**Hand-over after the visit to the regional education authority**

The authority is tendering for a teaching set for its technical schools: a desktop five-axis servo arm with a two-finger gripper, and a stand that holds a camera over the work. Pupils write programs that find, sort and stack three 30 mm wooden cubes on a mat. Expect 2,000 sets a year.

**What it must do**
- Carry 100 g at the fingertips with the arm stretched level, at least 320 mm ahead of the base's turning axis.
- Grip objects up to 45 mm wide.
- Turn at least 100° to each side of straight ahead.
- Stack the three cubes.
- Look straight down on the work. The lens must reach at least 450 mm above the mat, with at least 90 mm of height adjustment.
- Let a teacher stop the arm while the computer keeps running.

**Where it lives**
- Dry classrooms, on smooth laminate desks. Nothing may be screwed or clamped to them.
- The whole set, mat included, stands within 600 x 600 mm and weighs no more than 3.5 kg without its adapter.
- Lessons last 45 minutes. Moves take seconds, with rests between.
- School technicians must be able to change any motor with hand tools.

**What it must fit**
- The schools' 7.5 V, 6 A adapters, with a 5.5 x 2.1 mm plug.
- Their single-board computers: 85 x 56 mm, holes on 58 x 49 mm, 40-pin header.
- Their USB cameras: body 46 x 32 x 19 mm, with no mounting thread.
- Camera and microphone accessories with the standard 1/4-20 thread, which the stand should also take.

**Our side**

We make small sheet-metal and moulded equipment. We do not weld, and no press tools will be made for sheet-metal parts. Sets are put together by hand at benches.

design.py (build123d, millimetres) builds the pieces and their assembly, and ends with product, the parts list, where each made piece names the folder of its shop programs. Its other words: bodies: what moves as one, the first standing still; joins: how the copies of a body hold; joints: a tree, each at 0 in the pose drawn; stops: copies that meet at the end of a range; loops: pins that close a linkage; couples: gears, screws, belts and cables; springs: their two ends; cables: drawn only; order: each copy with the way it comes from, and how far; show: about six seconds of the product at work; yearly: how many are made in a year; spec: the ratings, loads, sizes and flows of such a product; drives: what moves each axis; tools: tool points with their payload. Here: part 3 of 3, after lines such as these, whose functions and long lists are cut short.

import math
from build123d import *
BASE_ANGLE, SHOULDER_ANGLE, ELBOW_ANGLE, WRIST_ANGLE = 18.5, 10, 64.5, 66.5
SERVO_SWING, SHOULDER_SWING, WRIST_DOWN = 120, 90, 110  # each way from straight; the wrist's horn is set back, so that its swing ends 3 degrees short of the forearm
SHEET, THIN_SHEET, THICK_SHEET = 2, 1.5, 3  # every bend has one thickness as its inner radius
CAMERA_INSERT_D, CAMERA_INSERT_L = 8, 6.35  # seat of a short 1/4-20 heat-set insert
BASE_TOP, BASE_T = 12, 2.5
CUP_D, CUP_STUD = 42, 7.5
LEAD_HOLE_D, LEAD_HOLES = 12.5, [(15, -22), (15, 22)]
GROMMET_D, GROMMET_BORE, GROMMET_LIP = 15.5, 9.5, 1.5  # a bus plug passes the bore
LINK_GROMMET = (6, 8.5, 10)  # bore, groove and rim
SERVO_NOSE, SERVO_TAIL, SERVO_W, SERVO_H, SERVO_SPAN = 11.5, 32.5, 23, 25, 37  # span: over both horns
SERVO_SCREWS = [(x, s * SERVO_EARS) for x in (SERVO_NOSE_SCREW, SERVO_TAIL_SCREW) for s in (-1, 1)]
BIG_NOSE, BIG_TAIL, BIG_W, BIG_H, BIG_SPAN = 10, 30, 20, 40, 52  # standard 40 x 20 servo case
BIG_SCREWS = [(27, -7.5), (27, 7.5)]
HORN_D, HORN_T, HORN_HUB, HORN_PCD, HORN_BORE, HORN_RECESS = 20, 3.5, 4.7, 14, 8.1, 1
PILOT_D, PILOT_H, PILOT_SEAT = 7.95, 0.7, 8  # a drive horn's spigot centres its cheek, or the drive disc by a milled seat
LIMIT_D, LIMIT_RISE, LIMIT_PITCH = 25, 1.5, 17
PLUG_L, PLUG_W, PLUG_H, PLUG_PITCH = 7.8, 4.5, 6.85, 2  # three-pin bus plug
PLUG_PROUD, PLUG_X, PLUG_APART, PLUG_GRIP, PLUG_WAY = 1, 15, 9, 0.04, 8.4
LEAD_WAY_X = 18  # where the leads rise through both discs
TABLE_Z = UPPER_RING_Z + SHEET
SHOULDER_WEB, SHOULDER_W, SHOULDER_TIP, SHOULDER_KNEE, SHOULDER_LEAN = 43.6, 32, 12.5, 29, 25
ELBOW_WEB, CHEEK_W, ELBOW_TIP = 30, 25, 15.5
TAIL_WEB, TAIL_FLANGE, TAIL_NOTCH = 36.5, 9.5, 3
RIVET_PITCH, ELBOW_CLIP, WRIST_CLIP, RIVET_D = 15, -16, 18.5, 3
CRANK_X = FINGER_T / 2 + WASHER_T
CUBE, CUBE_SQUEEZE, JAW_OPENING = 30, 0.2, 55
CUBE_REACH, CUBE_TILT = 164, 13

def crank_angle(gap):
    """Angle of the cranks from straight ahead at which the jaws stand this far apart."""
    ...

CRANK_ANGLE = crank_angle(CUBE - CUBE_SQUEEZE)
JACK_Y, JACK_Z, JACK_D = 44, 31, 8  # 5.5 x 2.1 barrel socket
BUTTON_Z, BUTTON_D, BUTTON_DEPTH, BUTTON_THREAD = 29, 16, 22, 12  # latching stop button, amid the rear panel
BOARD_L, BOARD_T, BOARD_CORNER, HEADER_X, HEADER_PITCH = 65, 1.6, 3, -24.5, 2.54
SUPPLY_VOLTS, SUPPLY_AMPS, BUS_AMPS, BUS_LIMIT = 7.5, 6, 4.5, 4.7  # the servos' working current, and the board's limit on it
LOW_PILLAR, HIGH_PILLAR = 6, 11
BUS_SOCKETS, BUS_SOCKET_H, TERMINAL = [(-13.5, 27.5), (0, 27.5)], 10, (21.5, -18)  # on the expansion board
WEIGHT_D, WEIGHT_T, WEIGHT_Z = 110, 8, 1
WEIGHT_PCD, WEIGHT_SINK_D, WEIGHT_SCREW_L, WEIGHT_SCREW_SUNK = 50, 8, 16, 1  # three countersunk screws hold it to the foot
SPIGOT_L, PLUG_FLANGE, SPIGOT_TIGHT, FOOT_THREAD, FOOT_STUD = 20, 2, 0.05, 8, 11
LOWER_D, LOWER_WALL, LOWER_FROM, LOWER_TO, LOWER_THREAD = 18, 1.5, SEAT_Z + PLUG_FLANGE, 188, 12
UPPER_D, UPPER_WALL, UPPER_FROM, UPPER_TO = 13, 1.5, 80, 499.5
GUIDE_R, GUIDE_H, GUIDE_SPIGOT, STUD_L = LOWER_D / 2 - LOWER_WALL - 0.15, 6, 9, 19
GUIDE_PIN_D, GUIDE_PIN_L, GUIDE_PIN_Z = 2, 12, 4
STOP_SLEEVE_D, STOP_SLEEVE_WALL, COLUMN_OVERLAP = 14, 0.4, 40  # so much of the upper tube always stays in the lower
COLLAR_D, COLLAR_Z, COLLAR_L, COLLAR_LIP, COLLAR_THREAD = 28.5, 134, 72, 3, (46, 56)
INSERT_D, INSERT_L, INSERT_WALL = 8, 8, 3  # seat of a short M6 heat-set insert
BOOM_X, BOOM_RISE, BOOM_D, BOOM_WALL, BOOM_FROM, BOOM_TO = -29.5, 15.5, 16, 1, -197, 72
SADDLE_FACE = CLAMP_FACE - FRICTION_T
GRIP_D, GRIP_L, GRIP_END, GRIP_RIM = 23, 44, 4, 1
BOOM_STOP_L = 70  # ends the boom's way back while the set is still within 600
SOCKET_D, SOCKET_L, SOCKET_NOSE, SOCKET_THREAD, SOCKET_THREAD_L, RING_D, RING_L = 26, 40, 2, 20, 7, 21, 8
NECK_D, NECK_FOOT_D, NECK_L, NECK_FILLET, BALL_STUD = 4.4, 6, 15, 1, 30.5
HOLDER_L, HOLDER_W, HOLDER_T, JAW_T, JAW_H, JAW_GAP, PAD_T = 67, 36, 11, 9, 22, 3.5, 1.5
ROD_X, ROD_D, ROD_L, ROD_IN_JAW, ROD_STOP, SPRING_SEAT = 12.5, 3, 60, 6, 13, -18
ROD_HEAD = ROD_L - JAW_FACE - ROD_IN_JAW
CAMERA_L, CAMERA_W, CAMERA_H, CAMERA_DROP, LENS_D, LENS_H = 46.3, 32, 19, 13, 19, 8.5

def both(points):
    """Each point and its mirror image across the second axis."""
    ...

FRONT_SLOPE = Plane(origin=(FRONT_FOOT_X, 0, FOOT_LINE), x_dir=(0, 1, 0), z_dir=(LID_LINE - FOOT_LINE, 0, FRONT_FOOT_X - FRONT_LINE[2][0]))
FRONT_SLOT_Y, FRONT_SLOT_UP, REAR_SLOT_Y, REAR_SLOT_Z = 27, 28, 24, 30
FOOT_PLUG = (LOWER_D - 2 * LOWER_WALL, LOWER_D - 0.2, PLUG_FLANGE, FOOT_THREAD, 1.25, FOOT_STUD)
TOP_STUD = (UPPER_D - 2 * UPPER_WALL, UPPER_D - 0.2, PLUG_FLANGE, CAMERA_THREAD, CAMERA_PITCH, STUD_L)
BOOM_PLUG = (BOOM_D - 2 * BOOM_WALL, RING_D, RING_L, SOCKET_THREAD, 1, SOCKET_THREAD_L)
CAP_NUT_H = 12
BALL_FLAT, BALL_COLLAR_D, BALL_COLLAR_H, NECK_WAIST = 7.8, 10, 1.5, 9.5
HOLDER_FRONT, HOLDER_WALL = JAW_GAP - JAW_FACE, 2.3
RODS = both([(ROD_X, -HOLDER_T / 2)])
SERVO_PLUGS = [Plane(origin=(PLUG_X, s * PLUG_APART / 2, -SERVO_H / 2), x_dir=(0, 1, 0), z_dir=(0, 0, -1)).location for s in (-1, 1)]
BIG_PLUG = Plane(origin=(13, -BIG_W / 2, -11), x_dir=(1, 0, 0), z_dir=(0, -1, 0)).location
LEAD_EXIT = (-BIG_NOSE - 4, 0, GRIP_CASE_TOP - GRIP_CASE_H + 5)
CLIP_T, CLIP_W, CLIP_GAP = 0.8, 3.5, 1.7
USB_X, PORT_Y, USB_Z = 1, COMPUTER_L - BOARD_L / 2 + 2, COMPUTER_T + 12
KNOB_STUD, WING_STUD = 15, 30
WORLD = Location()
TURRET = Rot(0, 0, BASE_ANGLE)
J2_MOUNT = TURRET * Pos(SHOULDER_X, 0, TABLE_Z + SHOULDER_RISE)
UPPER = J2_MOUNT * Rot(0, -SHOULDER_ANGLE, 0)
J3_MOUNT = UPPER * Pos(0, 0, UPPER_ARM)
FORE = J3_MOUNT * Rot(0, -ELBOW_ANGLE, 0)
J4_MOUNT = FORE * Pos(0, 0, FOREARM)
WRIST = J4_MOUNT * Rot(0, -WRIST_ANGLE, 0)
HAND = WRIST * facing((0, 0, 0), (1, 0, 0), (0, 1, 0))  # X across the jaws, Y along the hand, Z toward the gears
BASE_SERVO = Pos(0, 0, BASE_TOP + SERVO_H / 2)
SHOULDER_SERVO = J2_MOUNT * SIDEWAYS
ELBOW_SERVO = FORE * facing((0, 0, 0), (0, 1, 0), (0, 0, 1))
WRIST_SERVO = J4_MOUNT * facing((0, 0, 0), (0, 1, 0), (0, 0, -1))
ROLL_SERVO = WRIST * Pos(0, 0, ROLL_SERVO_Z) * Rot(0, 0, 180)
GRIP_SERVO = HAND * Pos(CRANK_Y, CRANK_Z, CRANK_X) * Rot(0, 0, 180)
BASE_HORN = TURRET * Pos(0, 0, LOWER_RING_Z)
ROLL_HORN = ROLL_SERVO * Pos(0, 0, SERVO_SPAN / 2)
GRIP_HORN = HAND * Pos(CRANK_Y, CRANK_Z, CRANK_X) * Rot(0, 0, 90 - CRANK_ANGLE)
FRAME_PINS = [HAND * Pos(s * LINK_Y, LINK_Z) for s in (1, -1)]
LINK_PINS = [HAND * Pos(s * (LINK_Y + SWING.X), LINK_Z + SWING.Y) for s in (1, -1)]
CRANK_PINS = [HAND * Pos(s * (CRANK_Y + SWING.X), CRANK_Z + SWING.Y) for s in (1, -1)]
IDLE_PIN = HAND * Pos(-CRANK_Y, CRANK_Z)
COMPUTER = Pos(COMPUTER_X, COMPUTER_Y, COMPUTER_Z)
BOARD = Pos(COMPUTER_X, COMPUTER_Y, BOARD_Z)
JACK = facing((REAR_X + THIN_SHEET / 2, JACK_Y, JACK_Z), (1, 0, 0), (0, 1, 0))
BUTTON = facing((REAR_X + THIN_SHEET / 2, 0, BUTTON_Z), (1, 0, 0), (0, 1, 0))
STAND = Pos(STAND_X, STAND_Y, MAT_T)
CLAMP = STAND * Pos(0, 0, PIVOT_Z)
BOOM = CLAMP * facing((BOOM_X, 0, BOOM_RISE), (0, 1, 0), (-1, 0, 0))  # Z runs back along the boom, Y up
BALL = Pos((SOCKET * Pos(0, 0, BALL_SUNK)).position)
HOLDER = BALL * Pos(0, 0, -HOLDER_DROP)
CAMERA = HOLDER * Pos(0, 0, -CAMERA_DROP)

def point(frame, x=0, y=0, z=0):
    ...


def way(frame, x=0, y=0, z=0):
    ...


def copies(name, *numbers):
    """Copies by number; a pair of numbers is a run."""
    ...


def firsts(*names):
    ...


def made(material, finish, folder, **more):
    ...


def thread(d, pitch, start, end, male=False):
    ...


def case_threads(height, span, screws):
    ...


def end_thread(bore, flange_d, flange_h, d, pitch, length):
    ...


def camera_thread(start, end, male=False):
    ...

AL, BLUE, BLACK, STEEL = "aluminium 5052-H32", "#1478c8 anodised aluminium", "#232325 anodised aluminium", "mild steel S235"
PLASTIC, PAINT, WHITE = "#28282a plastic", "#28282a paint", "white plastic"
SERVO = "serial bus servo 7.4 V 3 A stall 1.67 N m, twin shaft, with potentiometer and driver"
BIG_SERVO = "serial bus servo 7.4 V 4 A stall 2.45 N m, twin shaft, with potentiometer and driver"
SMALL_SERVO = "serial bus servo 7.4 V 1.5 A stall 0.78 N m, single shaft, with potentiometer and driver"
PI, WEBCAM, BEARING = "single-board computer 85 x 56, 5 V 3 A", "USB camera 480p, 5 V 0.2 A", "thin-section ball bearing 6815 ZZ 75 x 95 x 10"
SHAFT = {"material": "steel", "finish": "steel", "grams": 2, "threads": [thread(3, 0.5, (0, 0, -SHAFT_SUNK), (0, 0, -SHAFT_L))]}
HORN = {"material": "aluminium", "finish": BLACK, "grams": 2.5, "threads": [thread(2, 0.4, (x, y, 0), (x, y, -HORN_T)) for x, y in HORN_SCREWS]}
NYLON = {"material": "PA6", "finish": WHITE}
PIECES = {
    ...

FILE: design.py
    "Lower octagon": made(AL, BLUE, "lower_octagon"),
    "Upper octagon": made(AL, BLUE, "upper_octagon"),
    "Drive disc": made(AL, BLUE, "drive_disc"),
    "Upper disc": made(AL, BLUE, "upper_disc"),
    "Cradle": made(AL, BLUE, "cradle"),
    "Shoulder bracket": made(AL, BLUE, "shoulder_bracket"),
    "Elbow bracket": made(AL, BLUE, "elbow_bracket"),
    "Tail bracket": made(AL, BLUE, "tail_bracket"),
    "Wrist bracket": made(AL, BLUE, "wrist_bracket"),
    "Upper spacer": made("PA6-GF30", PLASTIC, "upper_spacer"),
    "Forearm spacer": made("PA6-GF30", PLASTIC, "forearm_spacer"),
    "Roll flange": made("aluminium 6063-T6", BLACK, "roll_flange"),
    "Gripper frame": made(AL, BLACK, "gripper_frame"),
    "Drive crank": made(AL, BLACK, "drive_crank"),
    "Idle crank": made(AL, BLACK, "idle_crank"),
    "Link": made(AL, BLACK, "link"),
    "Finger": made(AL, BLACK, "finger"),
    "Finger sleeve": made("rubber NBR", "black rubber", "finger_sleeve"),
    "Mat": made("card", "#ece6e8 card", "mat"),
    "Foot": made("ABS", PLASTIC, "foot"),
    "Weight": made(STEEL, "zinc steel", "weight", threads=[thread(FOOT_THREAD, 1.25, (0, 0, WEIGHT_T), (0, 0, 0))]),
    "Foot plug": made("free-cutting steel 11SMnPb30", "zinc steel", "foot_plug", threads=end_thread(*FOOT_PLUG)),
    "Lower tube": made(STEEL, PAINT, "lower_tube", threads=[thread(LOWER_D, 1, (0, 0, LOWER_TO - LOWER_FROM), (0, 0, LOWER_TO - LOWER_FROM - LOWER_THREAD), True)]),
    "Split sleeve": made("acetal (POM)", WHITE, "split_sleeve"),
    "Collar": made("PA6-GF30", PLASTIC, "collar", threads=[thread(LOWER_D, 1, (0, 0, COLLAR_THREAD[0]), (0, 0, COLLAR_THREAD[1]))]),
    "Guide cap": made("acetal (POM)", WHITE, "guide_cap"),
    "Upper tube": made(STEEL, PAINT, "upper_tube"),
    "Stop sleeve": made("stainless steel 304", "stainless steel", "stop_sleeve"),
    "Top stud": made("free-cutting steel 11SMnPb30", "blackened steel", "top_stud", threads=end_thread(*TOP_STUD)),
    "Cap nut": made("PA6", PLASTIC, "cap_nut", threads=camera_thread(0, CAP_NUT_H)),
    "Clamp body": made("PA6-GF30", PLASTIC, "clamp_body"),
    "Friction washer": made("rubber NBR", "black rubber", "friction_washer"),
    "Saddle": made("PA6", PLASTIC, "saddle"),
    "Boom": made(STEEL, PAINT, "boom"),
    "Boom grip": made("rubber EPDM", "black rubber", "boom_grip"),
    "Boom stop": made("rubber EPDM", "black rubber", "boom_stop"),
    "Boom plug": made("aluminium 6061-T6", BLACK, "boom_plug", threads=end_thread(*BOOM_PLUG)),
    "Ball socket": made("aluminium 6061-T6", BLACK, "ball_socket", threads=[thread(SOCKET_THREAD, 1, (0, 0, SOCKET_L), (0, 0, SOCKET_L - 8))]),
    "Pressure cup": made("acetal (POM)", PLASTIC, "pressure_cup"),
    "Ball stud": made("free-cutting steel 11SMnPb30", "chrome", "ball_stud", threads=camera_thread(-BALL_STUD, -NECK_L - BALL_COLLAR_H - 2, True)),
    "Lock wheel": made("PA6", PLASTIC, "lock_wheel"),
    "Holder": made("ABS", PLASTIC, "holder"),
    "Holder jaw": made("ABS", PLASTIC, "holder_jaw"),
    "Jaw pad": made("rubber EPDM", "black rubber", "jaw_pad"),
    "Jaw rod": made("cold-heading steel C10C", "zinc steel", "jaw_rod"),
    "Jaw spring": made("spring steel", "zinc steel", "jaw_spring"),
    **{f"{colour} cube": {"bought": f"{colour.lower()} wooden counting cube 30 mm", "material": "beech", "finish": f"{shade} paint", "grams": 19, "prop": True}
       for colour, shade in (("Green", "#4cb838"), ("Red", "#d8201c"), ("Blue", "#2864c8"))},
    "Servo case": {"bought": SERVO, "material": "PA6-GF30", "finish": PLASTIC, "grams": 41, "threads": case_threads(SERVO_H, SERVO_SPAN, SERVO_SCREWS)},
    "Servo output": {"bought": SERVO, **SHAFT},
    "Shoulder servo case": {"bought": BIG_SERVO, "material": "PA6-GF30", "finish": PLASTIC, "grams": 55, "threads": case_threads(BIG_H, BIG_SPAN, BIG_SCREWS)},
    "Shoulder servo middle": {"bought": BIG_SERVO, "material": "aluminium", "finish": BLUE, "grams": 6},
    "Shoulder servo socket": {"bought": BIG_SERVO, **NYLON, "grams": 0.2},
    "Shoulder servo output": {"bought": BIG_SERVO, **SHAFT},
    "Gripper servo case": {"bought": SMALL_SERVO, "material": "PA6-GF30", "finish": PLASTIC, "grams": 52},
    "Gripper servo output": {"bought": SMALL_SERVO, **SHAFT},
    "Drive horn": {"bought": "round aluminium horn 25T, 20 mm, with pilot", **HORN},
    "Crank horn": {"bought": "round aluminium horn 25T, 20 mm, flat", **HORN},
    "Idler horn": {"bought": "round aluminium idler horn, 20 mm", **HORN},
    "Limit horn": {"bought": "round limit horn 25T, 25 mm", "material": "aluminium", "finish": BLACK, "grams": 5,
                   "threads": [thread(3, 0.5, (x, y, LIMIT_RISE), (x, y, LIMIT_RISE - HORN_T)) for x, y in both([(LIMIT_PITCH / 2, 0)])]},
    "Bus plug": {"bought": "keyed latching plug, 3 pins at 2.0 mm, 4.7 A, for 22 AWG", **NYLON, "grams": 0.3},
    **{name: {"bought": f"{kind} grommet {bore} x {groove} for sheet of {t} mm", "material": "rubber EPDM", "finish": "black rubber", "grams": 0.4}
       for name, kind, t, bore, groove in (("Base grommet", "rubber", BASE_T, GROMMET_BORE, LEAD_HOLE_D), ("Disc grommet", "rubber", SHEET, GROMMET_BORE, LEAD_HOLE_D), ("Link grommet", "slit rubber", SHEET, *LINK_GROMMET[:2]))},
    "Lead clip": {"bought": "nylon bridge clip for flat leads", **NYLON, "grams": 0.2},
    "Push rivet": {"bought": "nylon push rivet 3 x 4", **NYLON, "grams": 0.1},
    "Bearing outer ring": {"bought": BEARING, "material": "steel", "finish": "steel", "grams": 70},
    "Bearing inner ring": {"bought": BEARING, "material": "steel", "finish": "steel", "grams": 79},
    "Suction cup": {"bought": "suction cup 42 mm with M4 stud", "material": "TPE", "finish": "clear", "grams": 6, "threads": [thread(4, 0.7, (0, 0, CUP_STUD), (0, 0, 0), True)]},
    "Computer": {"bought": PI, "material": "FR4", "finish": "#2f7d4a plastic", "grams": 30},
    "Computer ports": {"bought": PI, "material": "steel", "finish": "steel", "grams": 15},
    "USB plug": {"bought": "USB A plug of the camera lead", "material": "PVC", "finish": PLASTIC, "grams": 5},
    "Power socket": {"bought": "JACK 5.5x2.1"},
    "Socket nut": {"bought": "panel nut M8 x 1", "material": "brass", "finish": "zinc steel", "grams": 0.6, "threads": [thread(JACK_D, 1, (0, 0, 0), (0, 0, 2))]},
    "Stop button": {"bought": "latching stop button with red 24 mm head, for a hole of 16 mm", "material": "PA6", "finish": "#d02018 plastic", "grams": 15,
                    "threads": [thread(BUTTON_D, 1, (0, 0, -BUTTON_THREAD), (0, 0, 0), True)]},
    "Stop nut": {"bought": "panel nut M16 x 1", "material": "brass", "finish": "zinc steel", "grams": 1.7, "threads": [thread(BUTTON_D, 1, (0, 0, 0), (0, 0, 2.5))]},
    "Camera": {"bought": WEBCAM, "material": "ABS", "finish": PLASTIC, "grams": 35},
    "Lens ring": {"bought": WEBCAM, "material": "aluminium", "finish": "aluminium", "grams": 3},
    "Column knob": {"bought": f"fluted knob M6 x {KNOB_STUD}", "material": "PA6", "finish": PLASTIC, "grams": 11, "threads": [thread(6, 1, (0, 0, -KNOB_STUD), (0, 0, 0), True)]},
    "Boom knob": {"bought": f"wing knob M6 x {WING_STUD}", "material": "PA6", "finish": PLASTIC, "grams": 16, "threads": [thread(6, 1, (0, 0, -WING_STUD), (0, 0, 0), True)]},
    "Ball screw": {"bought": "wing knob M4 x 10", "material": "PA6", "finish": PLASTIC, "grams": 3, "threads": [thread(4, 0.7, (0, 0, -10), (0, 0, 0), True)]},
    **{name: {"bought": f"nylon hexagon pillar M2.5 x {length}", **NYLON, "grams": 0.2, "threads": [thread(2.5, 0.45, (0, 0, 0), (0, 0, length))]}
       for name, length in (("Board spacer", LOW_PILLAR), ("Board pillar", HIGH_PILLAR))},
    "Ear spacer": {"bought": "aluminium spacer 4.2 x 7 x 8", "material": "aluminium", "finish": BLACK, "grams": 0.5},
    "Pivot spacer": {"bought": "nylon spacer 3.2 x 7 x 2", "material": "PA6", "finish": PLASTIC, "grams": 0.1},
    "Pivot washer": {"bought": "NYLON M3", "finish": PLASTIC},
    "Cup washer": {"bought": "ISO7089 M4"},
    "Knob washer": {"bought": "ISO7089 M6", "finish": "blackened steel"},
    "Insert": {"bought": f"brass heat-set insert M6, short, for a hole of {INSERT_D}", "material": "brass", "finish": "brass", "grams": 1.8, "threads": [thread(6, 1, (0, 0, 0), (0, 0, -INSERT_L))]},
    "Camera insert": {"bought": "brass heat-set insert 1/4-20, short", "material": "brass", "finish": "brass", "grams": 1.3, "threads": camera_thread(0, -CAMERA_INSERT_L)},
    "Guide pin": {"bought": f"ISO2338 {GUIDE_PIN_D}x{GUIDE_PIN_L}"},
    "Clinch nut": {"bought": "CLINCH M3"},
    "Panel nut": {"bought": "CLINCH M3"},
    "Dome nut": {"bought": "DIN1587 M4"},
    "Lock nut": {"bought": "ISO10511 M3"},
    "Nut M2": {"bought": "ISO4032 M2"},
    "Cover screw": {"bought": "ISO7380 M3x5", "finish": "blackened steel"},
    "Panel screw": {"bought": "ISO7045 M3x6"},
    "Cradle screw": {"bought": "ISO7045 M2x6"},
    "Flange screw": {"bought": "ISO7045 M3x8"},
    "Horn screw": {"bought": "ISO7045 M2x5"},
    "Case screw": {"bought": "ISO7045 M2x5", "finish": "blackened steel"},
    "Tail screw": {"bought": "ISO7045 M2x6", "finish": "blackened steel"},
    "Ear screw": {"bought": "ISO7380 M4x14", "finish": "blackened steel"},
    "Shaft screw": {"bought": "ISO7045 M3x6"},
    "Idler screw": {"bought": "ISO7045 M3x6"},
    "Pillar screw": {"bought": "ISO7045 M2.5x14"},
    "Board screw": {"bought": "ISO7045 M2.5x6"},
    "Spacer screw": {"bought": "TAPPING 2x8"},
    "Weight screw": {"bought": f"WOOD 3x{WEIGHT_SCREW_L}"},
    **{f"Screw {size}": {"bought": f"ISO7045 {size}"} for size in ("M2x6", "M2x8", "M3x6", "M3x8", "M3x10", "M3x14", "M3x16", "M3x20")},
}

# The green cube is held by the friction of the finger sleeves alone, and is listed with the hand
# The three knobs and the lock wheel are turned by hand to free or clamp a setting, and are listed as tightened
BODIES = {
    "base": ["Base plate-1"],
    "turret": [*firsts("Servo output", "Drive horn", "Drive disc", "Bearing inner ring", "Upper disc", "Cradle", "Shoulder servo case", "Shoulder servo middle", "Shoulder servo socket", "Idler screw"),
               *copies("Horn screw", (1, 4)), *copies("Clinch nut", (1, 4)), *copies("Screw M3x16", (1, 4)), *copies("Cradle screw", (1, 4)), *copies("Nut M2", (1, 4)),
               *copies("Screw M2x6", (1, 4)), *copies("Disc grommet", 1, 2), "Bus plug-9"],
    "upper arm": [*firsts("Shoulder servo output", "Shoulder bracket", "Upper spacer", "Elbow bracket", "Lead clip"), "Servo output-2", *copies("Drive horn", 2, 3), *copies("Idler horn", 1, 2),
                  *copies("Shaft screw", 1, 2), *copies("Horn screw", (5, 20)), *copies("Spacer screw", (1, 8)), *copies("Push rivet", 1, 2), *copies("Link grommet", 1, 2)],
    "forearm": [*copies("Servo case", 2, 3), *copies("Tail bracket", 1, 2), "Forearm spacer-1", *copies("Idler screw", 2, 3), *copies("Spacer screw", (9, 16)),
                *copies("Tail screw", (1, 8)), *copies("Case screw", (1, 8)), *copies("Bus plug", (3, 6))],
    "wrist": ["Wrist bracket-1", "Servo output-3", "Drive horn-4", "Idler horn-3", "Shaft screw-3", "Servo case-4", "Lead clip-2", *copies("Horn screw", (21, 28)),
              *copies("Push rivet", 3, 4), *copies("Screw M2x6", (5, 8)), *copies("Bus plug", 7, 8)],
    "hand": [*firsts("Limit horn", "Roll flange", "Gripper frame", "Gripper servo case", "Green cube"), "Servo output-4", "Shaft screw-4", *copies("Screw M3x6", 1, 2), *copies("Flange screw", 1, 2),
             *copies("Ear spacer", (1, 4)), *copies("Ear screw", (1, 4)), "Screw M3x14-1", *copies("Screw M3x16", 5, 6), *copies("Lock nut", 1, 4, 5), *copies("Pivot spacer", (1, 5))],
    "drive crank": ["Drive crank-1", "Gripper servo output-1", "Crank horn-1", "Screw M3x10-1", *copies("Screw M2x6", 9, 10)],
    "idle crank": ["Idle crank-1"],
    **{f"link {k}": [f"Link-{k}"] for k in (1, 2, 3, 4)},
    **{f"finger {k}": [f"Finger-{k}", f"Finger sleeve-{k}", f"Screw M3x14-{1 + k}", f"Screw M3x16-{6 + k}", *copies("Lock nut", 1 + k, 5 + k), *copies("Pivot washer", k, 2 + k, 4 + k)] for k in (1, 2)},
    "collar": ["Collar-1"],
    "column": [*firsts("Upper tube", "Guide cap", "Guide pin", "Stop sleeve", "Top stud", "Cap nut", "Clamp body", "Column knob", "Friction washer", "Boom knob", "Knob washer"), *copies("Insert", 1, 2)],
    "saddle": ["Saddle-1"],
    "boom": firsts("Boom", "Boom grip", "Boom stop", "Boom plug", "Ball socket", "Pressure cup", "Ball screw"),
    "holder": [*firsts("Ball stud", "Lock wheel", "Holder", "Jaw pad", "Camera", "Lens ring"), *copies("Camera insert", 1, 2), *copies("Jaw spring", 1, 2)],
    "holder jaw": ["Holder jaw-1", "Jaw pad-2", *copies("Jaw rod", 1, 2)],
}


def joint(name, kind, on, moves, frame, axis, **more):
    return {"name": name, "type": kind, "on": on, "moves": moves, "at": point(frame), "axis": way(frame, *axis), **more}


PITCH, ALONG = (0, -1, 0), (0, 0, 1)  # a positive pitch leans a link forward
COLUMN_RANGE = [LOWER_FROM + SPIGOT_L + GUIDE_H - UPPER_FROM, LOWER_TO - UPPER_FROM - COLUMN_OVERLAP]
GRIP_MEETS, STOP_MEETS = 30.9, 30.7  # where the boom's grip and its stop meet the rim of the saddle's disc
BOOM_RANGE = [GRIP_MEETS - BOOM_TO - GRIP_END + GRIP_L, -STOP_MEETS - BOOM_FROM - BOOM_STOP_L]
ALL_ROUND = [-180, 180]
JOINTS = [
    joint("base", "hinge", "base", "turret", BASE_HORN, ALONG, range=[-SERVO_SWING - BASE_ANGLE, SERVO_SWING - BASE_ANGLE]),
    joint("shoulder", "hinge", "turret", "upper arm", UPPER, PITCH, range=[-SHOULDER_SWING - SHOULDER_ANGLE, SHOULDER_SWING - SHOULDER_ANGLE]),
    joint("elbow", "hinge", "upper arm", "forearm", FORE, PITCH, range=[-SERVO_SWING - ELBOW_ANGLE, SERVO_SWING - ELBOW_ANGLE]),
    joint("wrist", "hinge", "forearm", "wrist", WRIST, PITCH, range=[WRIST_DOWN - 2 * SERVO_SWING - WRIST_ANGLE, WRIST_DOWN - WRIST_ANGLE]),
    joint("roll", "hinge", "wrist", "hand", ROLL_HORN, ALONG, range=[-SERVO_SWING, SERVO_SWING]),
    joint("gripper", "hinge", "hand", "drive crank", GRIP_HORN, (0, 0, -1), range=[round(crank_angle(gap) - CRANK_ANGLE, 1) for gap in (0.1, JAW_OPENING)]),
    joint("idle crank", "hinge", "hand", "idle crank", IDLE_PIN * Pos(0, 0, CRANK_X), (0, 0, -1)),
    joint("finger 1", "hinge", "drive crank", "finger 1", CRANK_PINS[0] * Pos(0, 0, CRANK_X), ALONG),
    joint("finger 2", "hinge", "idle crank", "finger 2", CRANK_PINS[1] * Pos(0, 0, CRANK_X), ALONG),
    *[joint(f"link {k + 1}", "hinge", "hand", f"link {k + 1}", FRAME_PINS[k // 2] * Pos(0, 0, CRANK_X * (-1) ** k), ALONG) for k in range(4)],
    joint("collar", "screw", "base", "collar", STAND * Pos(0, 0, LOWER_TO), ALONG, pitch=1, range=[0, 360 * LOWER_THREAD], comes_out=True),
    # The collar's cone presses the split sleeve on the tube: 1 N m by hand holds about 150 N. The boom knob presses both the disc and the saddle's slit.
    joint("stand height", "turn-slide", "base", "column", STAND * Pos(0, 0, LOWER_TO), ALONG, range={"slide": COLUMN_RANGE, "turn": ALL_ROUND}, after={"collar": 360}, holds_by=["Split sleeve-1", "Upper tube-1"]),
    # Nothing stops the stand's three turning settings but the slack of the camera's lead.
    joint("boom tilt", "hinge", "column", "saddle", CLAMP * Pos(SADDLE_FACE, 0, 0), (1, 0, 0), holds_by=["Friction washer-1", "Saddle-1"]),
    joint("boom reach", "turn-slide", "saddle", "boom", BOOM, ALONG, range={"slide": BOOM_RANGE, "turn": ALL_ROUND}, holds_by=["Saddle-1", "Boom-1"]),
    # Out of the socket's notch, the ball also tilts about 40 degrees to either side
    joint("camera ball", "ball", "boom", "holder", BALL, (0, 0, -1), range={"tilt": [-1, 1], "lean": [0, 90], "turn": ALL_ROUND}, holds_by=["Pressure cup-1", "Ball stud-1"]),
    joint("holder jaw", "slide", "holder", "holder jaw", HOLDER * Pos(0, HOLDER_FRONT, -HOLDER_T / 2), (0, -1, 0), range=[0, ROD_HEAD - ROD_STOP]),
]

JOINS = [
    # The front cups stand on the mat; the rear ones stick to the table, and keep the arm from tipping at full reach
    *[[cup, "Mat-1", "rests"] for cup in copies("Suction cup", 1, 2)],
    *[[thing, "Mat-1", "rests"] for thing in firsts("Foot", "Red cube", "Blue cube")],
    *[[nut, "Drive disc-1", "press"] for nut in copies("Clinch nut", (1, 4))],
    *[[nut, "Front panel-1", "press"] for nut in copies("Panel nut", 1, 2, 5, 6)],
    *[[nut, "Rear panel-1", "press"] for nut in copies("Panel nut", 3, 4, 7, 8)],
    # Bus plugs latch in their sockets, and the USB plug is held by its contacts' springs; all come out by hand
    *[[f"Bus plug-{k + 1}", f"Servo case-{k // 2 + 1}", "press"] for k in range(8)],
    ["Bus plug-9", "Shoulder servo case-1", "press"],
    # A push rivet's pin spreads its legs behind the clip
    *[[f"Push rivet-{k + 1}", other, "press"] for k in range(4) for other in (f"Lead clip-{k // 2 + 1}", ("Elbow bracket-1", "Wrist bracket-1")[k // 2])],
    *[[f"Finger sleeve-{k}", f"Finger-{k}", "press"] for k in (1, 2)],
    # Inserts are melted in, and hold by their knurls
    *[[insert, "Clamp body-1", "press"] for insert in copies("Insert", 1, 2)],
    ["Camera insert-1", "Holder-1", "press"],
    ["Camera insert-2", "Lock wheel-1", "press"],
    *[[*firsts(a, b), "press"] for a, b in (("USB plug", "Computer ports"), ("Foot plug", "Lower tube"), ("Top stud", "Upper tube"), ("Guide pin", "Upper tube"), ("Boom plug", "Boom"), ("Boom grip", "Boom"), ("Boom stop", "Boom"))],
    ["Friction washer-1", "Clamp body-1", "glue"],
    ["Jaw pad-1", "Holder-1", "glue"],
    ["Jaw pad-2", "Holder jaw-1", "glue"],
    *[[rod, "Holder jaw-1", "press"] for rod in copies("Jaw rod", 1, 2)],
]

# Servos are sold by stall torque alone. Rated is half of it, which they bear for the seconds of a move, not for hours
DRIVES = [
    {"joint": name, "by": [case, output], "rated": stall / 2, "peak": stall, "speed": speed, "brake": False}
    for name, case, output, stall, speed in (
        ("base", "Servo case-1", "Servo output-1", 1.67, 270),
        ("shoulder", "Shoulder servo case-1", "Shoulder servo output-1", 2.45, 300),
        ("elbow", "Servo case-2", "Servo output-2", 1.67, 270),
        ("wrist", "Servo case-3", "Servo output-3", 1.67, 270),
        ("roll", "Servo case-4", "Servo output-4", 1.67, 270),
        ("gripper", "Gripper servo case-1", "Gripper servo output-1", 0.78, 270),
    )
]


def via(body, frame, at, heading=None, across=None, pitch=1.35):
    """A point on a cable's way; across is the line in which a lead's three wires lie there."""
    turned = lambda v: v and Vector(way(frame, *v))
    return {"body": body, "at": Vector(point(frame, *at)), "heading": turned(heading), "across": turned(across), "pitch": pitch}


def plugged(body, frame, out):
    return via(body, frame, (0, 0, PLUG_PROUD - 0.6), (0, 0, out), (1, 0, 0), PLUG_PITCH)


def cable(d, points, wires=1, finish="black rubber"):
    runs, across = [[] for _ in range(wires)], Vector(0, 0, 1)
    for k, p in enumerate(points):
        heading = p["heading"] or ((p["at"] - points[k - 1]["at"]).normalized() + (points[k + 1]["at"] - p["at"]).normalized()).normalized()
        if wires > 1:
            wanted = p["across"] or across
            wanted = (wanted - heading * wanted.dot(heading)).normalized()
            across = wanted if wanted.dot(across) >= 0 else -wanted
        for n, run in enumerate(runs):
            run.append([p["body"], [round(v, 2) for v in p["at"] + across * p["pitch"] * (n - (wires - 1) / 2)], [round(v, 3) for v in heading]])
    return [{"d": d, "finish": finish, "through": run} for run in runs]


def lead(*points):
    return cable(1.3, points, wires=3)


def through_turntable(side):
    """A lead's way from beside the base servo, through both discs' grommets, to behind the shoulder servo."""
    return [via("turret", BASE_HORN, (13, 16 * side, -4.5)), via("turret", BASE_HORN, (LEAD_WAY_X, 6.5 * side, -3.8), (0, -side, 0), X), via("turret", BASE_HORN, (LEAD_WAY_X, 1.5 * side, 1.2), Z, X),
            via("turret", TURRET, (LEAD_WAY_X, 2.2 * side, TABLE_Z - 2), Z, Y), via("turret", TURRET, (24, 2.5 * side, TABLE_Z + 4), X, Y), via("turret", J2_MOUNT, (35, 3 * side, -7), Z, Y)]


def forearm_end(frame, side, plug):
    """A way from the outer plug of the elbow (1) or wrist (-1) servo, round its bracket's edge and behind its tail, into the forearm spacer."""
    at = lambda x, y, z, *more: via("forearm", frame, (x, y, side * z), *more)
    return [plugged("forearm", plug, 1), at(PLUG_APART / 2, LOOP_Y, PLUG_X + 4.4, (0, 0, side), X), at(-1.5, LOOP_Y, 27.5, (-1, 0, 0.4 * side), Z), at(-13, -21.5, 29, (-1, 0.1, 0.2 * side), Z),
            at(-17.5, -16, 32, (0.2, 1, 0.3 * side), (0.5, 0, -side)), at(-9.5, -9, BEHIND_SERVO, (1, 0.5, 0), (0, 1, -0.1 * side)),
            at(-4, -4, BEHIND_SERVO, (1, 1, 0), (1, -1, 0)), at(0, 0, TAIL_WEB + 3, (0, 0, side), (1, -1, 0))]


def backward(points):
    return [{**p, "heading": p["heading"] and -p["heading"]} for p in points[::-1]]


def service_loop(plug, *points):
    """From a servo's inner plug round the idler horn; each point is (body, frame, x, z, heading in x and z). The loop lies between servo and cheek, where no links close on it."""
    return [plugged("forearm", plug, 1), *[via(body, frame, (x, LOOP_Y, z), (a, 0, b), (b, 0, -a)) for body, frame, x, z, a, b in points]]


X, Y, Z = (1, 0, 0), (0, 1, 0), (0, 0, 1)
BACK_X, BACK_Y, BACK_Z = (-1, 0, 0), (0, -1, 0), (0, 0, -1)
LOOP_Y, CLIP_Y, BEHIND_SERVO = -17.3, (CLIP_GAP - SERVO_SPAN) / 2, (SERVO_TAIL + TAIL_WEB - THIN_SHEET) / 2

ELBOW_LOOP = service_loop(
    ELBOW_SERVO * SERVO_PLUGS[0], ("forearm", FORE, -PLUG_APART / 2, PLUG_X + 4.4, 0, 1), ("forearm", FORE, -10.5, 26, -1, 0.3), ("forearm", FORE, -25, 29, -1, 0),
    ("upper arm", J3_MOUNT, -32, -25, 1, -0.5), ("upper arm", J3_MOUNT, -21, -21, 0.5, 1), ("upper arm", J3_MOUNT, -11, -11.2, 1, 0), ("upper arm", J3_MOUNT, -4.5, -11.7, 1, -0.1))
WRIST_LOOP = service_loop(
    WRIST_SERVO * SERVO_PLUGS[1], ("forearm", J4_MOUNT, -PLUG_APART / 2, -PLUG_X - 4.4, 0, -1), ("forearm", J4_MOUNT, -10.5, -25.5, -1, -0.1), ("forearm", J4_MOUNT, -27, -31, -1, -0.2),
    ("wrist", WRIST, -37, 24.5, 1, 0.3), ("wrist", WRIST, -24, 20, 1, -0.8), ("wrist", WRIST, -12, 12.5, 1, -0.1), ("wrist", WRIST, -4.5, 12.6, 1, 0.1))
# Supply: a 7.5 V 6 A adapter plugs into the socket in the rear panel; two wires take it to the expansion board's terminal, its 6.3 A fuse and its polarity guard.
# 7.5 V servo rail, 4.5 A: all axes holding the payload at full reach, shared by two runs of 4.7 A plugs. The computer ramps each move, so that no servo starts at its stall current.
# The board holds surges to 4.7 A, and cuts the rail if a jam lasts or the adapter's voltage is wrong. Each servo's driver cuts off a motor that stays above half its stall torque.
# At the latching stop button's signal the drivers short their motors, and the board cuts this rail alone once the arm has sunk. There is no brake or fan.
# 5 V rail, 3 A: from the board's step-down converter, ahead of that limit, through the header to the computer (1.5 A), and by USB to the camera (0.2 A).
# The stop button stands on the rear panel; the main switch, which cuts both rails, stands under the cover's opening
# Each servo holds its motor's driver and its potentiometer. Three-wire leads (7.5 V, ground, data) chain them in two runs:
# board, base, shoulder; and board, elbow, wrist, roll, gripper
# The board's buffer joins the data wire to the computer's serial port. Its three sensor sockets are free for optional modules.
# Grommets line the holes in the base plate, the turntable and the upper arm. In the forearm the lead lies still, clear of the holes' tumbled edges.
# Every hole lets a plug through; the forearm's lead is threaded before its servos go in.
# Each axis has a free loop: 90 mm of lead at shoulder, elbow and wrist, whose ranges take up 70, 75 and 82, and over 100 at base and roll.
CABLES = [
    *[c for s, finish in ((1, "red rubber"), (-1, "black rubber")) for c in cable(2.2, [
        via("base", JACK, (2 * s, 0, -13), BACK_Z), via("base", WORLD, (172, 30 + 2 * s, 27)), via("base", WORLD, (160 - 2 * s, -8, 30)),
        via("base", BOARD, (TERMINAL[0] + 4, TERMINAL[1] + 2.5 * s, BOARD_T + 4), BACK_X)], finish=finish)],
    *cable(1.3, [via("base", BUTTON, (0, 0, -BUTTON_DEPTH), BACK_Z), via("base", WORLD, (162, 1, 40), BACK_X), via("base", BOARD, (TERMINAL[0] + 4, 8, BOARD_T + 4), BACK_X)], wires=2),
    *lead(via("base", BOARD, (*BUS_SOCKETS[0], BOARD_T + BUS_SOCKET_H), Z, X, 3.96), via("base", WORLD, (89, 23, 52), BACK_X, Z), via("base", FRONT_SLOPE.location, (FRONT_SLOT_Y - 2, FRONT_SLOT_UP, 0), BACK_Z, X),
          via("base", WORLD, (40, 22, 34)), via("base", WORLD, (*LEAD_HOLES[1], BASE_TOP - 2), BACK_Z, X), via("base", WORLD, (PLUG_X, 13, 3.5), BACK_Y, X), plugged("base", BASE_SERVO * SERVO_PLUGS[1], -1)),
    *lead(plugged("base", BASE_SERVO * SERVO_PLUGS[0], 1), via("base", WORLD, (PLUG_X, -13, 3.5), BACK_Y, X), via("base", WORLD, (*LEAD_HOLES[0], BASE_TOP - 1), Z, X),
          via("base", WORLD, (11, -28, 18), (-0.6, -1, 0)), via("base", WORLD, (-8, -42, 15), BACK_X), via("base", WORLD, (-22, -30, 19), (0, 1, 0.4)), via("base", WORLD, (-8, -21, 34)), *through_turntable(-1),
          via("turret", J2_MOUNT, (34, -5, 11), (-0.3, -0.2, 1), Y), via("turret", J2_MOUNT, (21, -10, 19.5), BACK_X, Y), plugged("turret", SHOULDER_SERVO * BIG_PLUG, -1)),
    *lead(via("base", BOARD, (*BUS_SOCKETS[1], BOARD_T + BUS_SOCKET_H), Z, X, 3.96), via("base", WORLD, (100, 30, 54), (-1, 0.3, 0), Z), via("base", FRONT_SLOPE.location, (FRONT_SLOT_Y + 7, FRONT_SLOT_UP, 0), BACK_Z, X),
          via("base", WORLD, (42, 28, 26)), via("base", WORLD, (24, 29, 19)), via("base", WORLD, (0, 38, 20), BACK_X), via("base", WORLD, (-11, 26, 32)), *through_turntable(1),
          via("turret", J2_MOUNT, (35, 4, 7), Z, Y), via("turret", J2_MOUNT, (27, 4, 14), BACK_X, Y), via("turret", J2_MOUNT, (10, 0, 14)), via("upper arm", UPPER, (-3, -8, 18), BACK_X),
          via("upper arm", UPPER, (-11, 3, 20), Y), via("upper arm", UPPER, (-4, 13, 23), X), via("upper arm", UPPER, (3, 6, 31)),
          via("upper arm", UPPER, (0, 0, SHOULDER_WEB - 3), Z, X), via("upper arm", J3_MOUNT, (0, 0, 2 - ELBOW_WEB), Z, X), via("upper arm", J3_MOUNT, (0, -5, -23), BACK_Y, X),
          via("upper arm", J3_MOUNT, (0.8, -13, -23), BACK_Y, X), via("upper arm", J3_MOUNT, (1, CLIP_Y, ELBOW_CLIP - 2), Z, X), *backward(ELBOW_LOOP)),
    *lead(*forearm_end(FORE, 1, ELBOW_SERVO * SERVO_PLUGS[1]), *backward(forearm_end(J4_MOUNT, -1, WRIST_SERVO * SERVO_PLUGS[0]))),
    *lead(*WRIST_LOOP, via("wrist", WRIST, (1, CLIP_Y, WRIST_CLIP), Z, X), via("wrist", WRIST, (1, -16.5, 26), Z, X), via("wrist", WRIST, (-5.5, -14.5, 32.5), BACK_X, Z), via("wrist", WRIST, (-12, -15.5, 25.5), BACK_Z, X),
          via("wrist", WRIST, (-13, -10.5, 20), (-0.3, 1, 0), (1, 0, -0.3)), plugged("wrist", ROLL_SERVO * SERVO_PLUGS[1], -1)),
    *lead(plugged("wrist", ROLL_SERVO * SERVO_PLUGS[0], 1), via("wrist", WRIST, (-13, 10.5, 20), (0.3, 1, 0), (1, 0, -0.3)), via("wrist", WRIST, (-12.5, 15.5, 26), Z, X), via("wrist", WRIST, (-22, 15, 36), (-1, 0, 0.3), Z),
          via("wrist", WRIST, (-42, 10, 40)), via("wrist", WRIST, (-56, 18, 50)), via("hand", WRIST, (-48, 40, 62)), via("hand", WRIST, (-35, 44, 79)), via("hand", GRIP_SERVO, LEAD_EXIT, X, Z)),
    *cable(3.6, [via("holder", CAMERA, (CAMERA_W / 2 + 4, 0, -7), X), via("holder", CAMERA, (32, 7, 4)), via("holder", CAMERA, (27, 24, 21)), via("boom", BOOM, (-16, -3, -150)), via("boom", BOOM, (-11, 0, -80), Z), via("column", CLAMP, (0, -32, 19)),
                 via("column", CLAMP, (14, 0, 18), Y), via("column", CLAMP, (8, 23, -4)), via("column", CLAMP, (2, 13, -80), BACK_Z), via("base", STAND, (5, 18, 210), BACK_Z), via("base", STAND, (11, 17, 100)),
                 via("base", STAND, (36, 14, 42)), via("base", STAND, (72, 8, 15)), via("base", STAND, (115, -5, 2.2), (1, -0.4, 0)), via("base", WORLD, (62, 174, 2.7), (1, -0.6, 0)), via("base", WORLD, (108, 118, 16)),
                 via("base", COMPUTER, (USB_X, PORT_Y + 18, USB_Z), BACK_Y)]),
]


def put(what, frame=WORLD, side=Z, travel=30):
    return {"put": [what] if isinstance(what, str) else what, "from": way(frame, *side), "travel": travel}


def move(frame, side, length):
    return [round(v * length, 4) for v in way(frame, *side)]


def group(name, first, *steps):
    return {"group": name, "steps": [{"put": [first] if isinstance(first, str) else first}, *steps]}


def fork_steps(k, what, frame, side):
    """The shoulder (0), elbow (1) or wrist (2) fork passes over the drive horn's pilot while the idler horn gives way, drops on to the pilot, and is screwed to both."""
    first, shift = 5 + 8 * k, PILOT_H + 0.2
    return [{"put": [what], "path": [move(frame, Y, shift), move(frame, side, 50)], "aside": {f"Idler horn-{k + 1}": move(frame, Y, shift + 0.2)}},
            put([*copies("Horn screw", (first, first + 3)), f"Shaft screw-{k + 1}"], frame, Y), put([*copies("Horn screw", (first + 4, first + 7)), f"Idler screw-{k + 1}"], frame, BACK_Y)]


def panel_steps(name, *feet):
    """The clinch nuts go into a panel's two flanges before it is set on the base plate."""
    nuts = put(copies("Panel nut", *feet), travel=5), put(copies("Panel nut", *[k + 4 for k in feet]), side=BACK_Z, travel=5)
    return [group(name.lower(), f"{name}-1", *nuts), put(f"@{name.lower()}", travel=60)]


def servo(k):
    return [f"Servo case-{k}", f"Servo output-{k}"]


TURRET_STEPS = group(
    "shoulder", "Upper disc-1", put("Disc grommet-2", travel=10), put("Cradle-1"), put(copies("Cradle screw", (1, 4)), side=BACK_Z), put(copies("Nut M2", (1, 4))),
    put(firsts("Shoulder servo case", "Shoulder servo middle", "Shoulder servo socket", "Shoulder servo output"), travel=40), put(copies("Screw M2x6", 1, 2), TURRET, Y), put(copies("Screw M2x6", 3, 4), TURRET, BACK_Y),
    put("Bus plug-9"), put("Drive horn-2", TURRET, Y), put("Idler horn-1", TURRET, BACK_Y))
# A link's lead is laid in before its clip and its slit grommets close round it.
UPPER_STEPS = group(
    "upper arm", "Elbow bracket-1", put("Upper spacer-1", UPPER, BACK_Z), put(copies("Spacer screw", (1, 4)), UPPER), put("Shoulder bracket-1", UPPER, BACK_Z), put(copies("Spacer screw", (5, 8)), UPPER, BACK_Z),
    put("Link grommet-1", UPPER, BACK_Z, 10), put("Link grommet-2", UPPER, Z, 10), put("Lead clip-1", UPPER, Y, 10), put(copies("Push rivet", 1, 2), UPPER, BACK_Y))
WRIST_STEPS = group(
    "wrist", "Wrist bracket-1", put(servo(4), WRIST, BACK_Z, 70), put(copies("Screw M2x6", (5, 8)), WRIST), put("Bus plug-7", WRIST, BACK_Z), put("Bus plug-8", WRIST, BACK_Z),
    put("Lead clip-2", WRIST, Y, 10), put(copies("Push rivet", 3, 4), WRIST, BACK_Y), put("Limit horn-1", WRIST), put("Shaft screw-4", WRIST), put("Roll flange-1", WRIST), put(copies("Screw M3x6", 1, 2), WRIST))
LINK_STEPS = group(
    "links", "Forearm spacer-1", put("Tail bracket-1", FORE, BACK_Z), put(copies("Spacer screw", (9, 12)), FORE, BACK_Z), put("Tail bracket-2", FORE), put(copies("Spacer screw", (13, 16)), FORE),
    put(servo(2), FORE, BACK_Z), put(servo(3), FORE), put([*copies("Tail screw", (1, 4)), *copies("Case screw", (1, 4))], FORE, Y), put([*copies("Tail screw", (5, 8)), *copies("Case screw", (5, 8))], FORE, BACK_Y),
    put(copies("Drive horn", 3, 4), FORE, Y), put([*copies("Idler horn", 2, 3), *copies("Bus plug", 3, 5)], FORE, BACK_Y), put(copies("Bus plug", 4, 6), FORE, BACK_Y),
    UPPER_STEPS, *fork_steps(1, "@upper arm", UPPER, BACK_Z), WRIST_STEPS, *fork_steps(2, "@wrist", WRIST, Z))
# Each pivot's screw stands in place before its washers are threaded on to it.
GRIPPER_STEPS = group(
    "gripper", "Gripper frame-1", put("Screw M3x14-1", HAND, BACK_Z), put("Pivot spacer-1", HAND), put("Idle crank-1", HAND), put("Lock nut-1", HAND),
    put(copies("Ear spacer", (1, 4)), HAND, BACK_Z), put(firsts("Gripper servo case", "Gripper servo output"), HAND, BACK_Z),
    {"put": copies("Ear screw", 1, 2), "path": [move(HAND, BACK_Z, 15), move(HAND, X, 20)]}, put(copies("Ear screw", 3, 4), HAND, BACK_Z, 40),
    put("Crank horn-1", HAND), put("Drive crank-1", HAND), put([*copies("Screw M2x6", 9, 10), "Screw M3x10-1", *copies("Screw M3x14", 2, 3)], HAND),
    *[step for k in (1, 2) for step in (
        group(f"upper link {k}", f"Link-{2 * k - 1}", put(copies("Screw M3x16", 4 + k, 6 + k), HAND), put([f"Pivot spacer-{1 + k}", f"Pivot washer-{2 + k}"], HAND, BACK_Z)), put(f"@upper link {k}", HAND))],
    put(copies("Pivot washer", 1, 2), HAND, BACK_Z), put(copies("Finger", 1, 2), HAND, BACK_Z),
    put([*copies("Pivot washer", 5, 6), *copies("Pivot spacer", 4, 5)], HAND, BACK_Z), put(copies("Link", 2, 4), HAND, BACK_Z), put(copies("Lock nut", (2, 7)), HAND, BACK_Z), put(copies("Finger sleeve", 1, 2), HAND, Y))
# The horn's pilot and the drive disc's lugs put the bearing on the servo's axis. Its outer ring has no seat to fight them, and is clamped last, where they have put it.
ARM_STEPS = group(
    "arm", "Base plate-1", put(copies("Base grommet", 1, 2), travel=10), put(copies("Suction cup", (1, 4)), side=BACK_Z), put(copies("Cup washer", (1, 4))), put(copies("Dome nut", (1, 4))),
    put(copies("Post", (1, 4))), put(servo(1)), put([*copies("Screw M2x8", (1, 4)), *copies("Screw M3x8", (1, 4)), *copies("Pillar screw", (1, 4)), "Bus plug-1"], side=BACK_Z), put("Bus plug-2", side=BACK_Z),
    put(copies("Board spacer", (1, 4))), put(firsts("Computer", "Computer ports")), put(copies("Board pillar", (1, 4))), put("Expansion board-1"), put(copies("Board screw", (1, 4))),
    put("USB plug-1", side=Y), *panel_steps("Front panel", 1, 2), *panel_steps("Rear panel", 3, 4), put(copies("Panel screw", (1, 4)), side=BACK_Z),
    put("Power socket-1", side=X), put("Socket nut-1", side=BACK_X, travel=15), put("Stop button-1", side=X), put("Stop nut-1", side=BACK_X, travel=25), put("Cover top-1"), put(copies("Cover screw", (1, 4))),
    group("drive disc", "Drive disc-1", put(copies("Clinch nut", (1, 4)), side=BACK_Z), put("Disc grommet-1", travel=10), put("Drive horn-1", side=BACK_Z), put(copies("Horn screw", (1, 4)))), put("@drive disc"),
    put("Lower octagon-1"), put(firsts("Bearing outer ring", "Bearing inner ring")), put("Upper octagon-1"),
    TURRET_STEPS, put("@shoulder"), put(copies("Screw M3x16", (1, 4))), put(copies("Screw M3x20", (1, 4))),
    LINK_STEPS, *fork_steps(0, "@links", UPPER, Z),
    GRIPPER_STEPS, put("@gripper", WRIST), put(copies("Flange screw", 1, 2), HAND))
HEAD_STEPS = group(
    "ball head", "Ball socket-1", {**put("Ball stud-1", BOOM, Z, 75), "turn": {"at": point(BALL), "axis": [-1, 0, 0], "angle": 90}}, put("Pressure cup-1", BOOM, Z, 40), put("Ball screw-1"))
HOLDER_STEPS = group(
    "holder", "Holder-1", put("Camera insert-1"), put("Jaw pad-1", side=BACK_Y, travel=10), group("jaw", "Holder jaw-1", put("Jaw pad-2", side=Y)), put("@jaw", side=BACK_Y),
    put(copies("Jaw spring", 1, 2), side=Y, travel=60), put(copies("Jaw rod", 1, 2), side=Y, travel=75))
STAND_STEPS = group(
    "stand", "Foot-1", put("Weight-1", side=BACK_Z), put(copies("Weight screw", (1, 3)), side=BACK_Z),
    group("lower column", "Lower tube-1", put("Foot plug-1", side=BACK_Z)), put("@lower column"),
    group("upper column", "Upper tube-1", put("Guide cap-1", side=BACK_Z), put("Guide pin-1", side=X), put("Stop sleeve-1", travel=430), put("Top stud-1")),
    put("@upper column", travel=130), put("Split sleeve-1", travel=340), put("Collar-1", travel=400),
    group("clamp", "Clamp body-1", put("Insert-1", side=BACK_X), put("Insert-2", side=X), put("Friction washer-1", side=BACK_X)), put("@clamp", travel=60), put("Column knob-1", side=X), put("Cap nut-1"),
    put("Saddle-1", side=BACK_X), put("Knob washer-1", side=BACK_X), put("Boom knob-1", side=BACK_X, travel=40),
    group("boom", "Boom-1", put("Boom stop-1", side=BACK_Y, travel=80), put("Boom plug-1", side=BACK_Y)), put("@boom", side=BACK_Y, travel=120), put("Boom grip-1", side=Y, travel=50),
    HEAD_STEPS, put("@ball head", side=BACK_Y), group("lock wheel", "Lock wheel-1", put("Camera insert-2", side=BACK_Z)), put("@lock wheel", side=BACK_Z),
    HOLDER_STEPS, put("@holder", side=BACK_Z), put(firsts("Camera", "Lens ring"), side=BACK_Z))

SHOW = [
    {"move": {"base": -30, "shoulder": -25, "elbow": -5, "wrist": -25, "roll": -65}, "seconds": 1},
    {"move": {"base": 62, "shoulder": 0, "elbow": -10, "wrist": 20, "roll": 62}, "seconds": 1.2},
    {"move": {"shoulder": 19.5, "elbow": -14.5, "wrist": 34, "roll": 0}, "seconds": 0.8},
    {"move": {"gripper": 30}, "seconds": 0.5},
    {"move": {"gripper": 0}, "seconds": 0.5},
    {"move": {"base": 40, "shoulder": -15, "elbow": -25, "wrist": -10}, "seconds": 1},
    {"move": {"base": 0, "shoulder": 0, "elbow": 0, "wrist": 0, "roll": 0}, "seconds": 1.1},
]

product = {
    "name": "Desktop five-axis servo arm with camera stand",
    "yearly": 2000,
    "pieces": PIECES,
    "bodies": BODIES,
    "joins": JOINS,
    "joints": JOINTS,
    "couples": [{"follows": "idle crank", "drive": "gripper", "ratio": -1, "between": ["Idle crank-1", "Drive crank-1"]}],
    "loops": [{"between": [f"link {k + 1}", f"finger {k // 2 + 1}"], "at": point(LINK_PINS[k // 2], z=CRANK_X * (-1) ** k), "axis": way(HAND, *Z)} for k in range(4)],
    "stops": [
        {"joint": "stand height.slide", "at": COLUMN_RANGE[0], "between": ["Guide cap-1", "Foot plug-1"]},
        {"joint": "stand height.slide", "at": COLUMN_RANGE[1], "between": ["Stop sleeve-1", "Split sleeve-1"]},
        {"joint": "boom reach.slide", "at": BOOM_RANGE[0], "between": ["Boom grip-1", "Saddle-1"]},
        {"joint": "boom reach.slide", "at": BOOM_RANGE[1], "between": ["Boom stop-1", "Saddle-1"]},
        {"joint": "holder jaw", "at": 0, "between": ["Jaw pad-2", "Camera-1"]},
        {"joint": "holder jaw", "at": ROD_HEAD - ROD_STOP, "between": ["Jaw rod-1", "Holder-1"]},
    ],
    "springs": [{"copy": f"Jaw spring-{k + 1}", "from": ["holder", point(HOLDER, x, SPRING_SEAT, z)], "to": ["holder jaw", point(HOLDER, x, ROD_HEAD, z)]} for k, (x, z) in enumerate(RODS)],
    "drives": DRIVES,
    "tools": [{"on": "Gripper frame-1", "at": point(WRIST, z=CUBE_REACH - 6), "payload_kg": 0.1}],
    "cables": CABLES,
    "order": [{"put": ["Mat-1"]}, ARM_STEPS, put("@arm"), STAND_STEPS, put("@stand"), put(firsts("Red cube", "Blue cube")), put("Green cube-1", WRIST)],
    "show": SHOW,
    "spec": {"grams": 2780, "volts": SUPPLY_VOLTS, "watts": SUPPLY_VOLTS * SUPPLY_AMPS, "mates": [["Top stud-1", "1/4-20"], ["Ball stud-1", "1/4-20"]],
             "loads": [{"joint": drive["joint"], "newton_metres": drive["peak"]} for drive in DRIVES]},
}
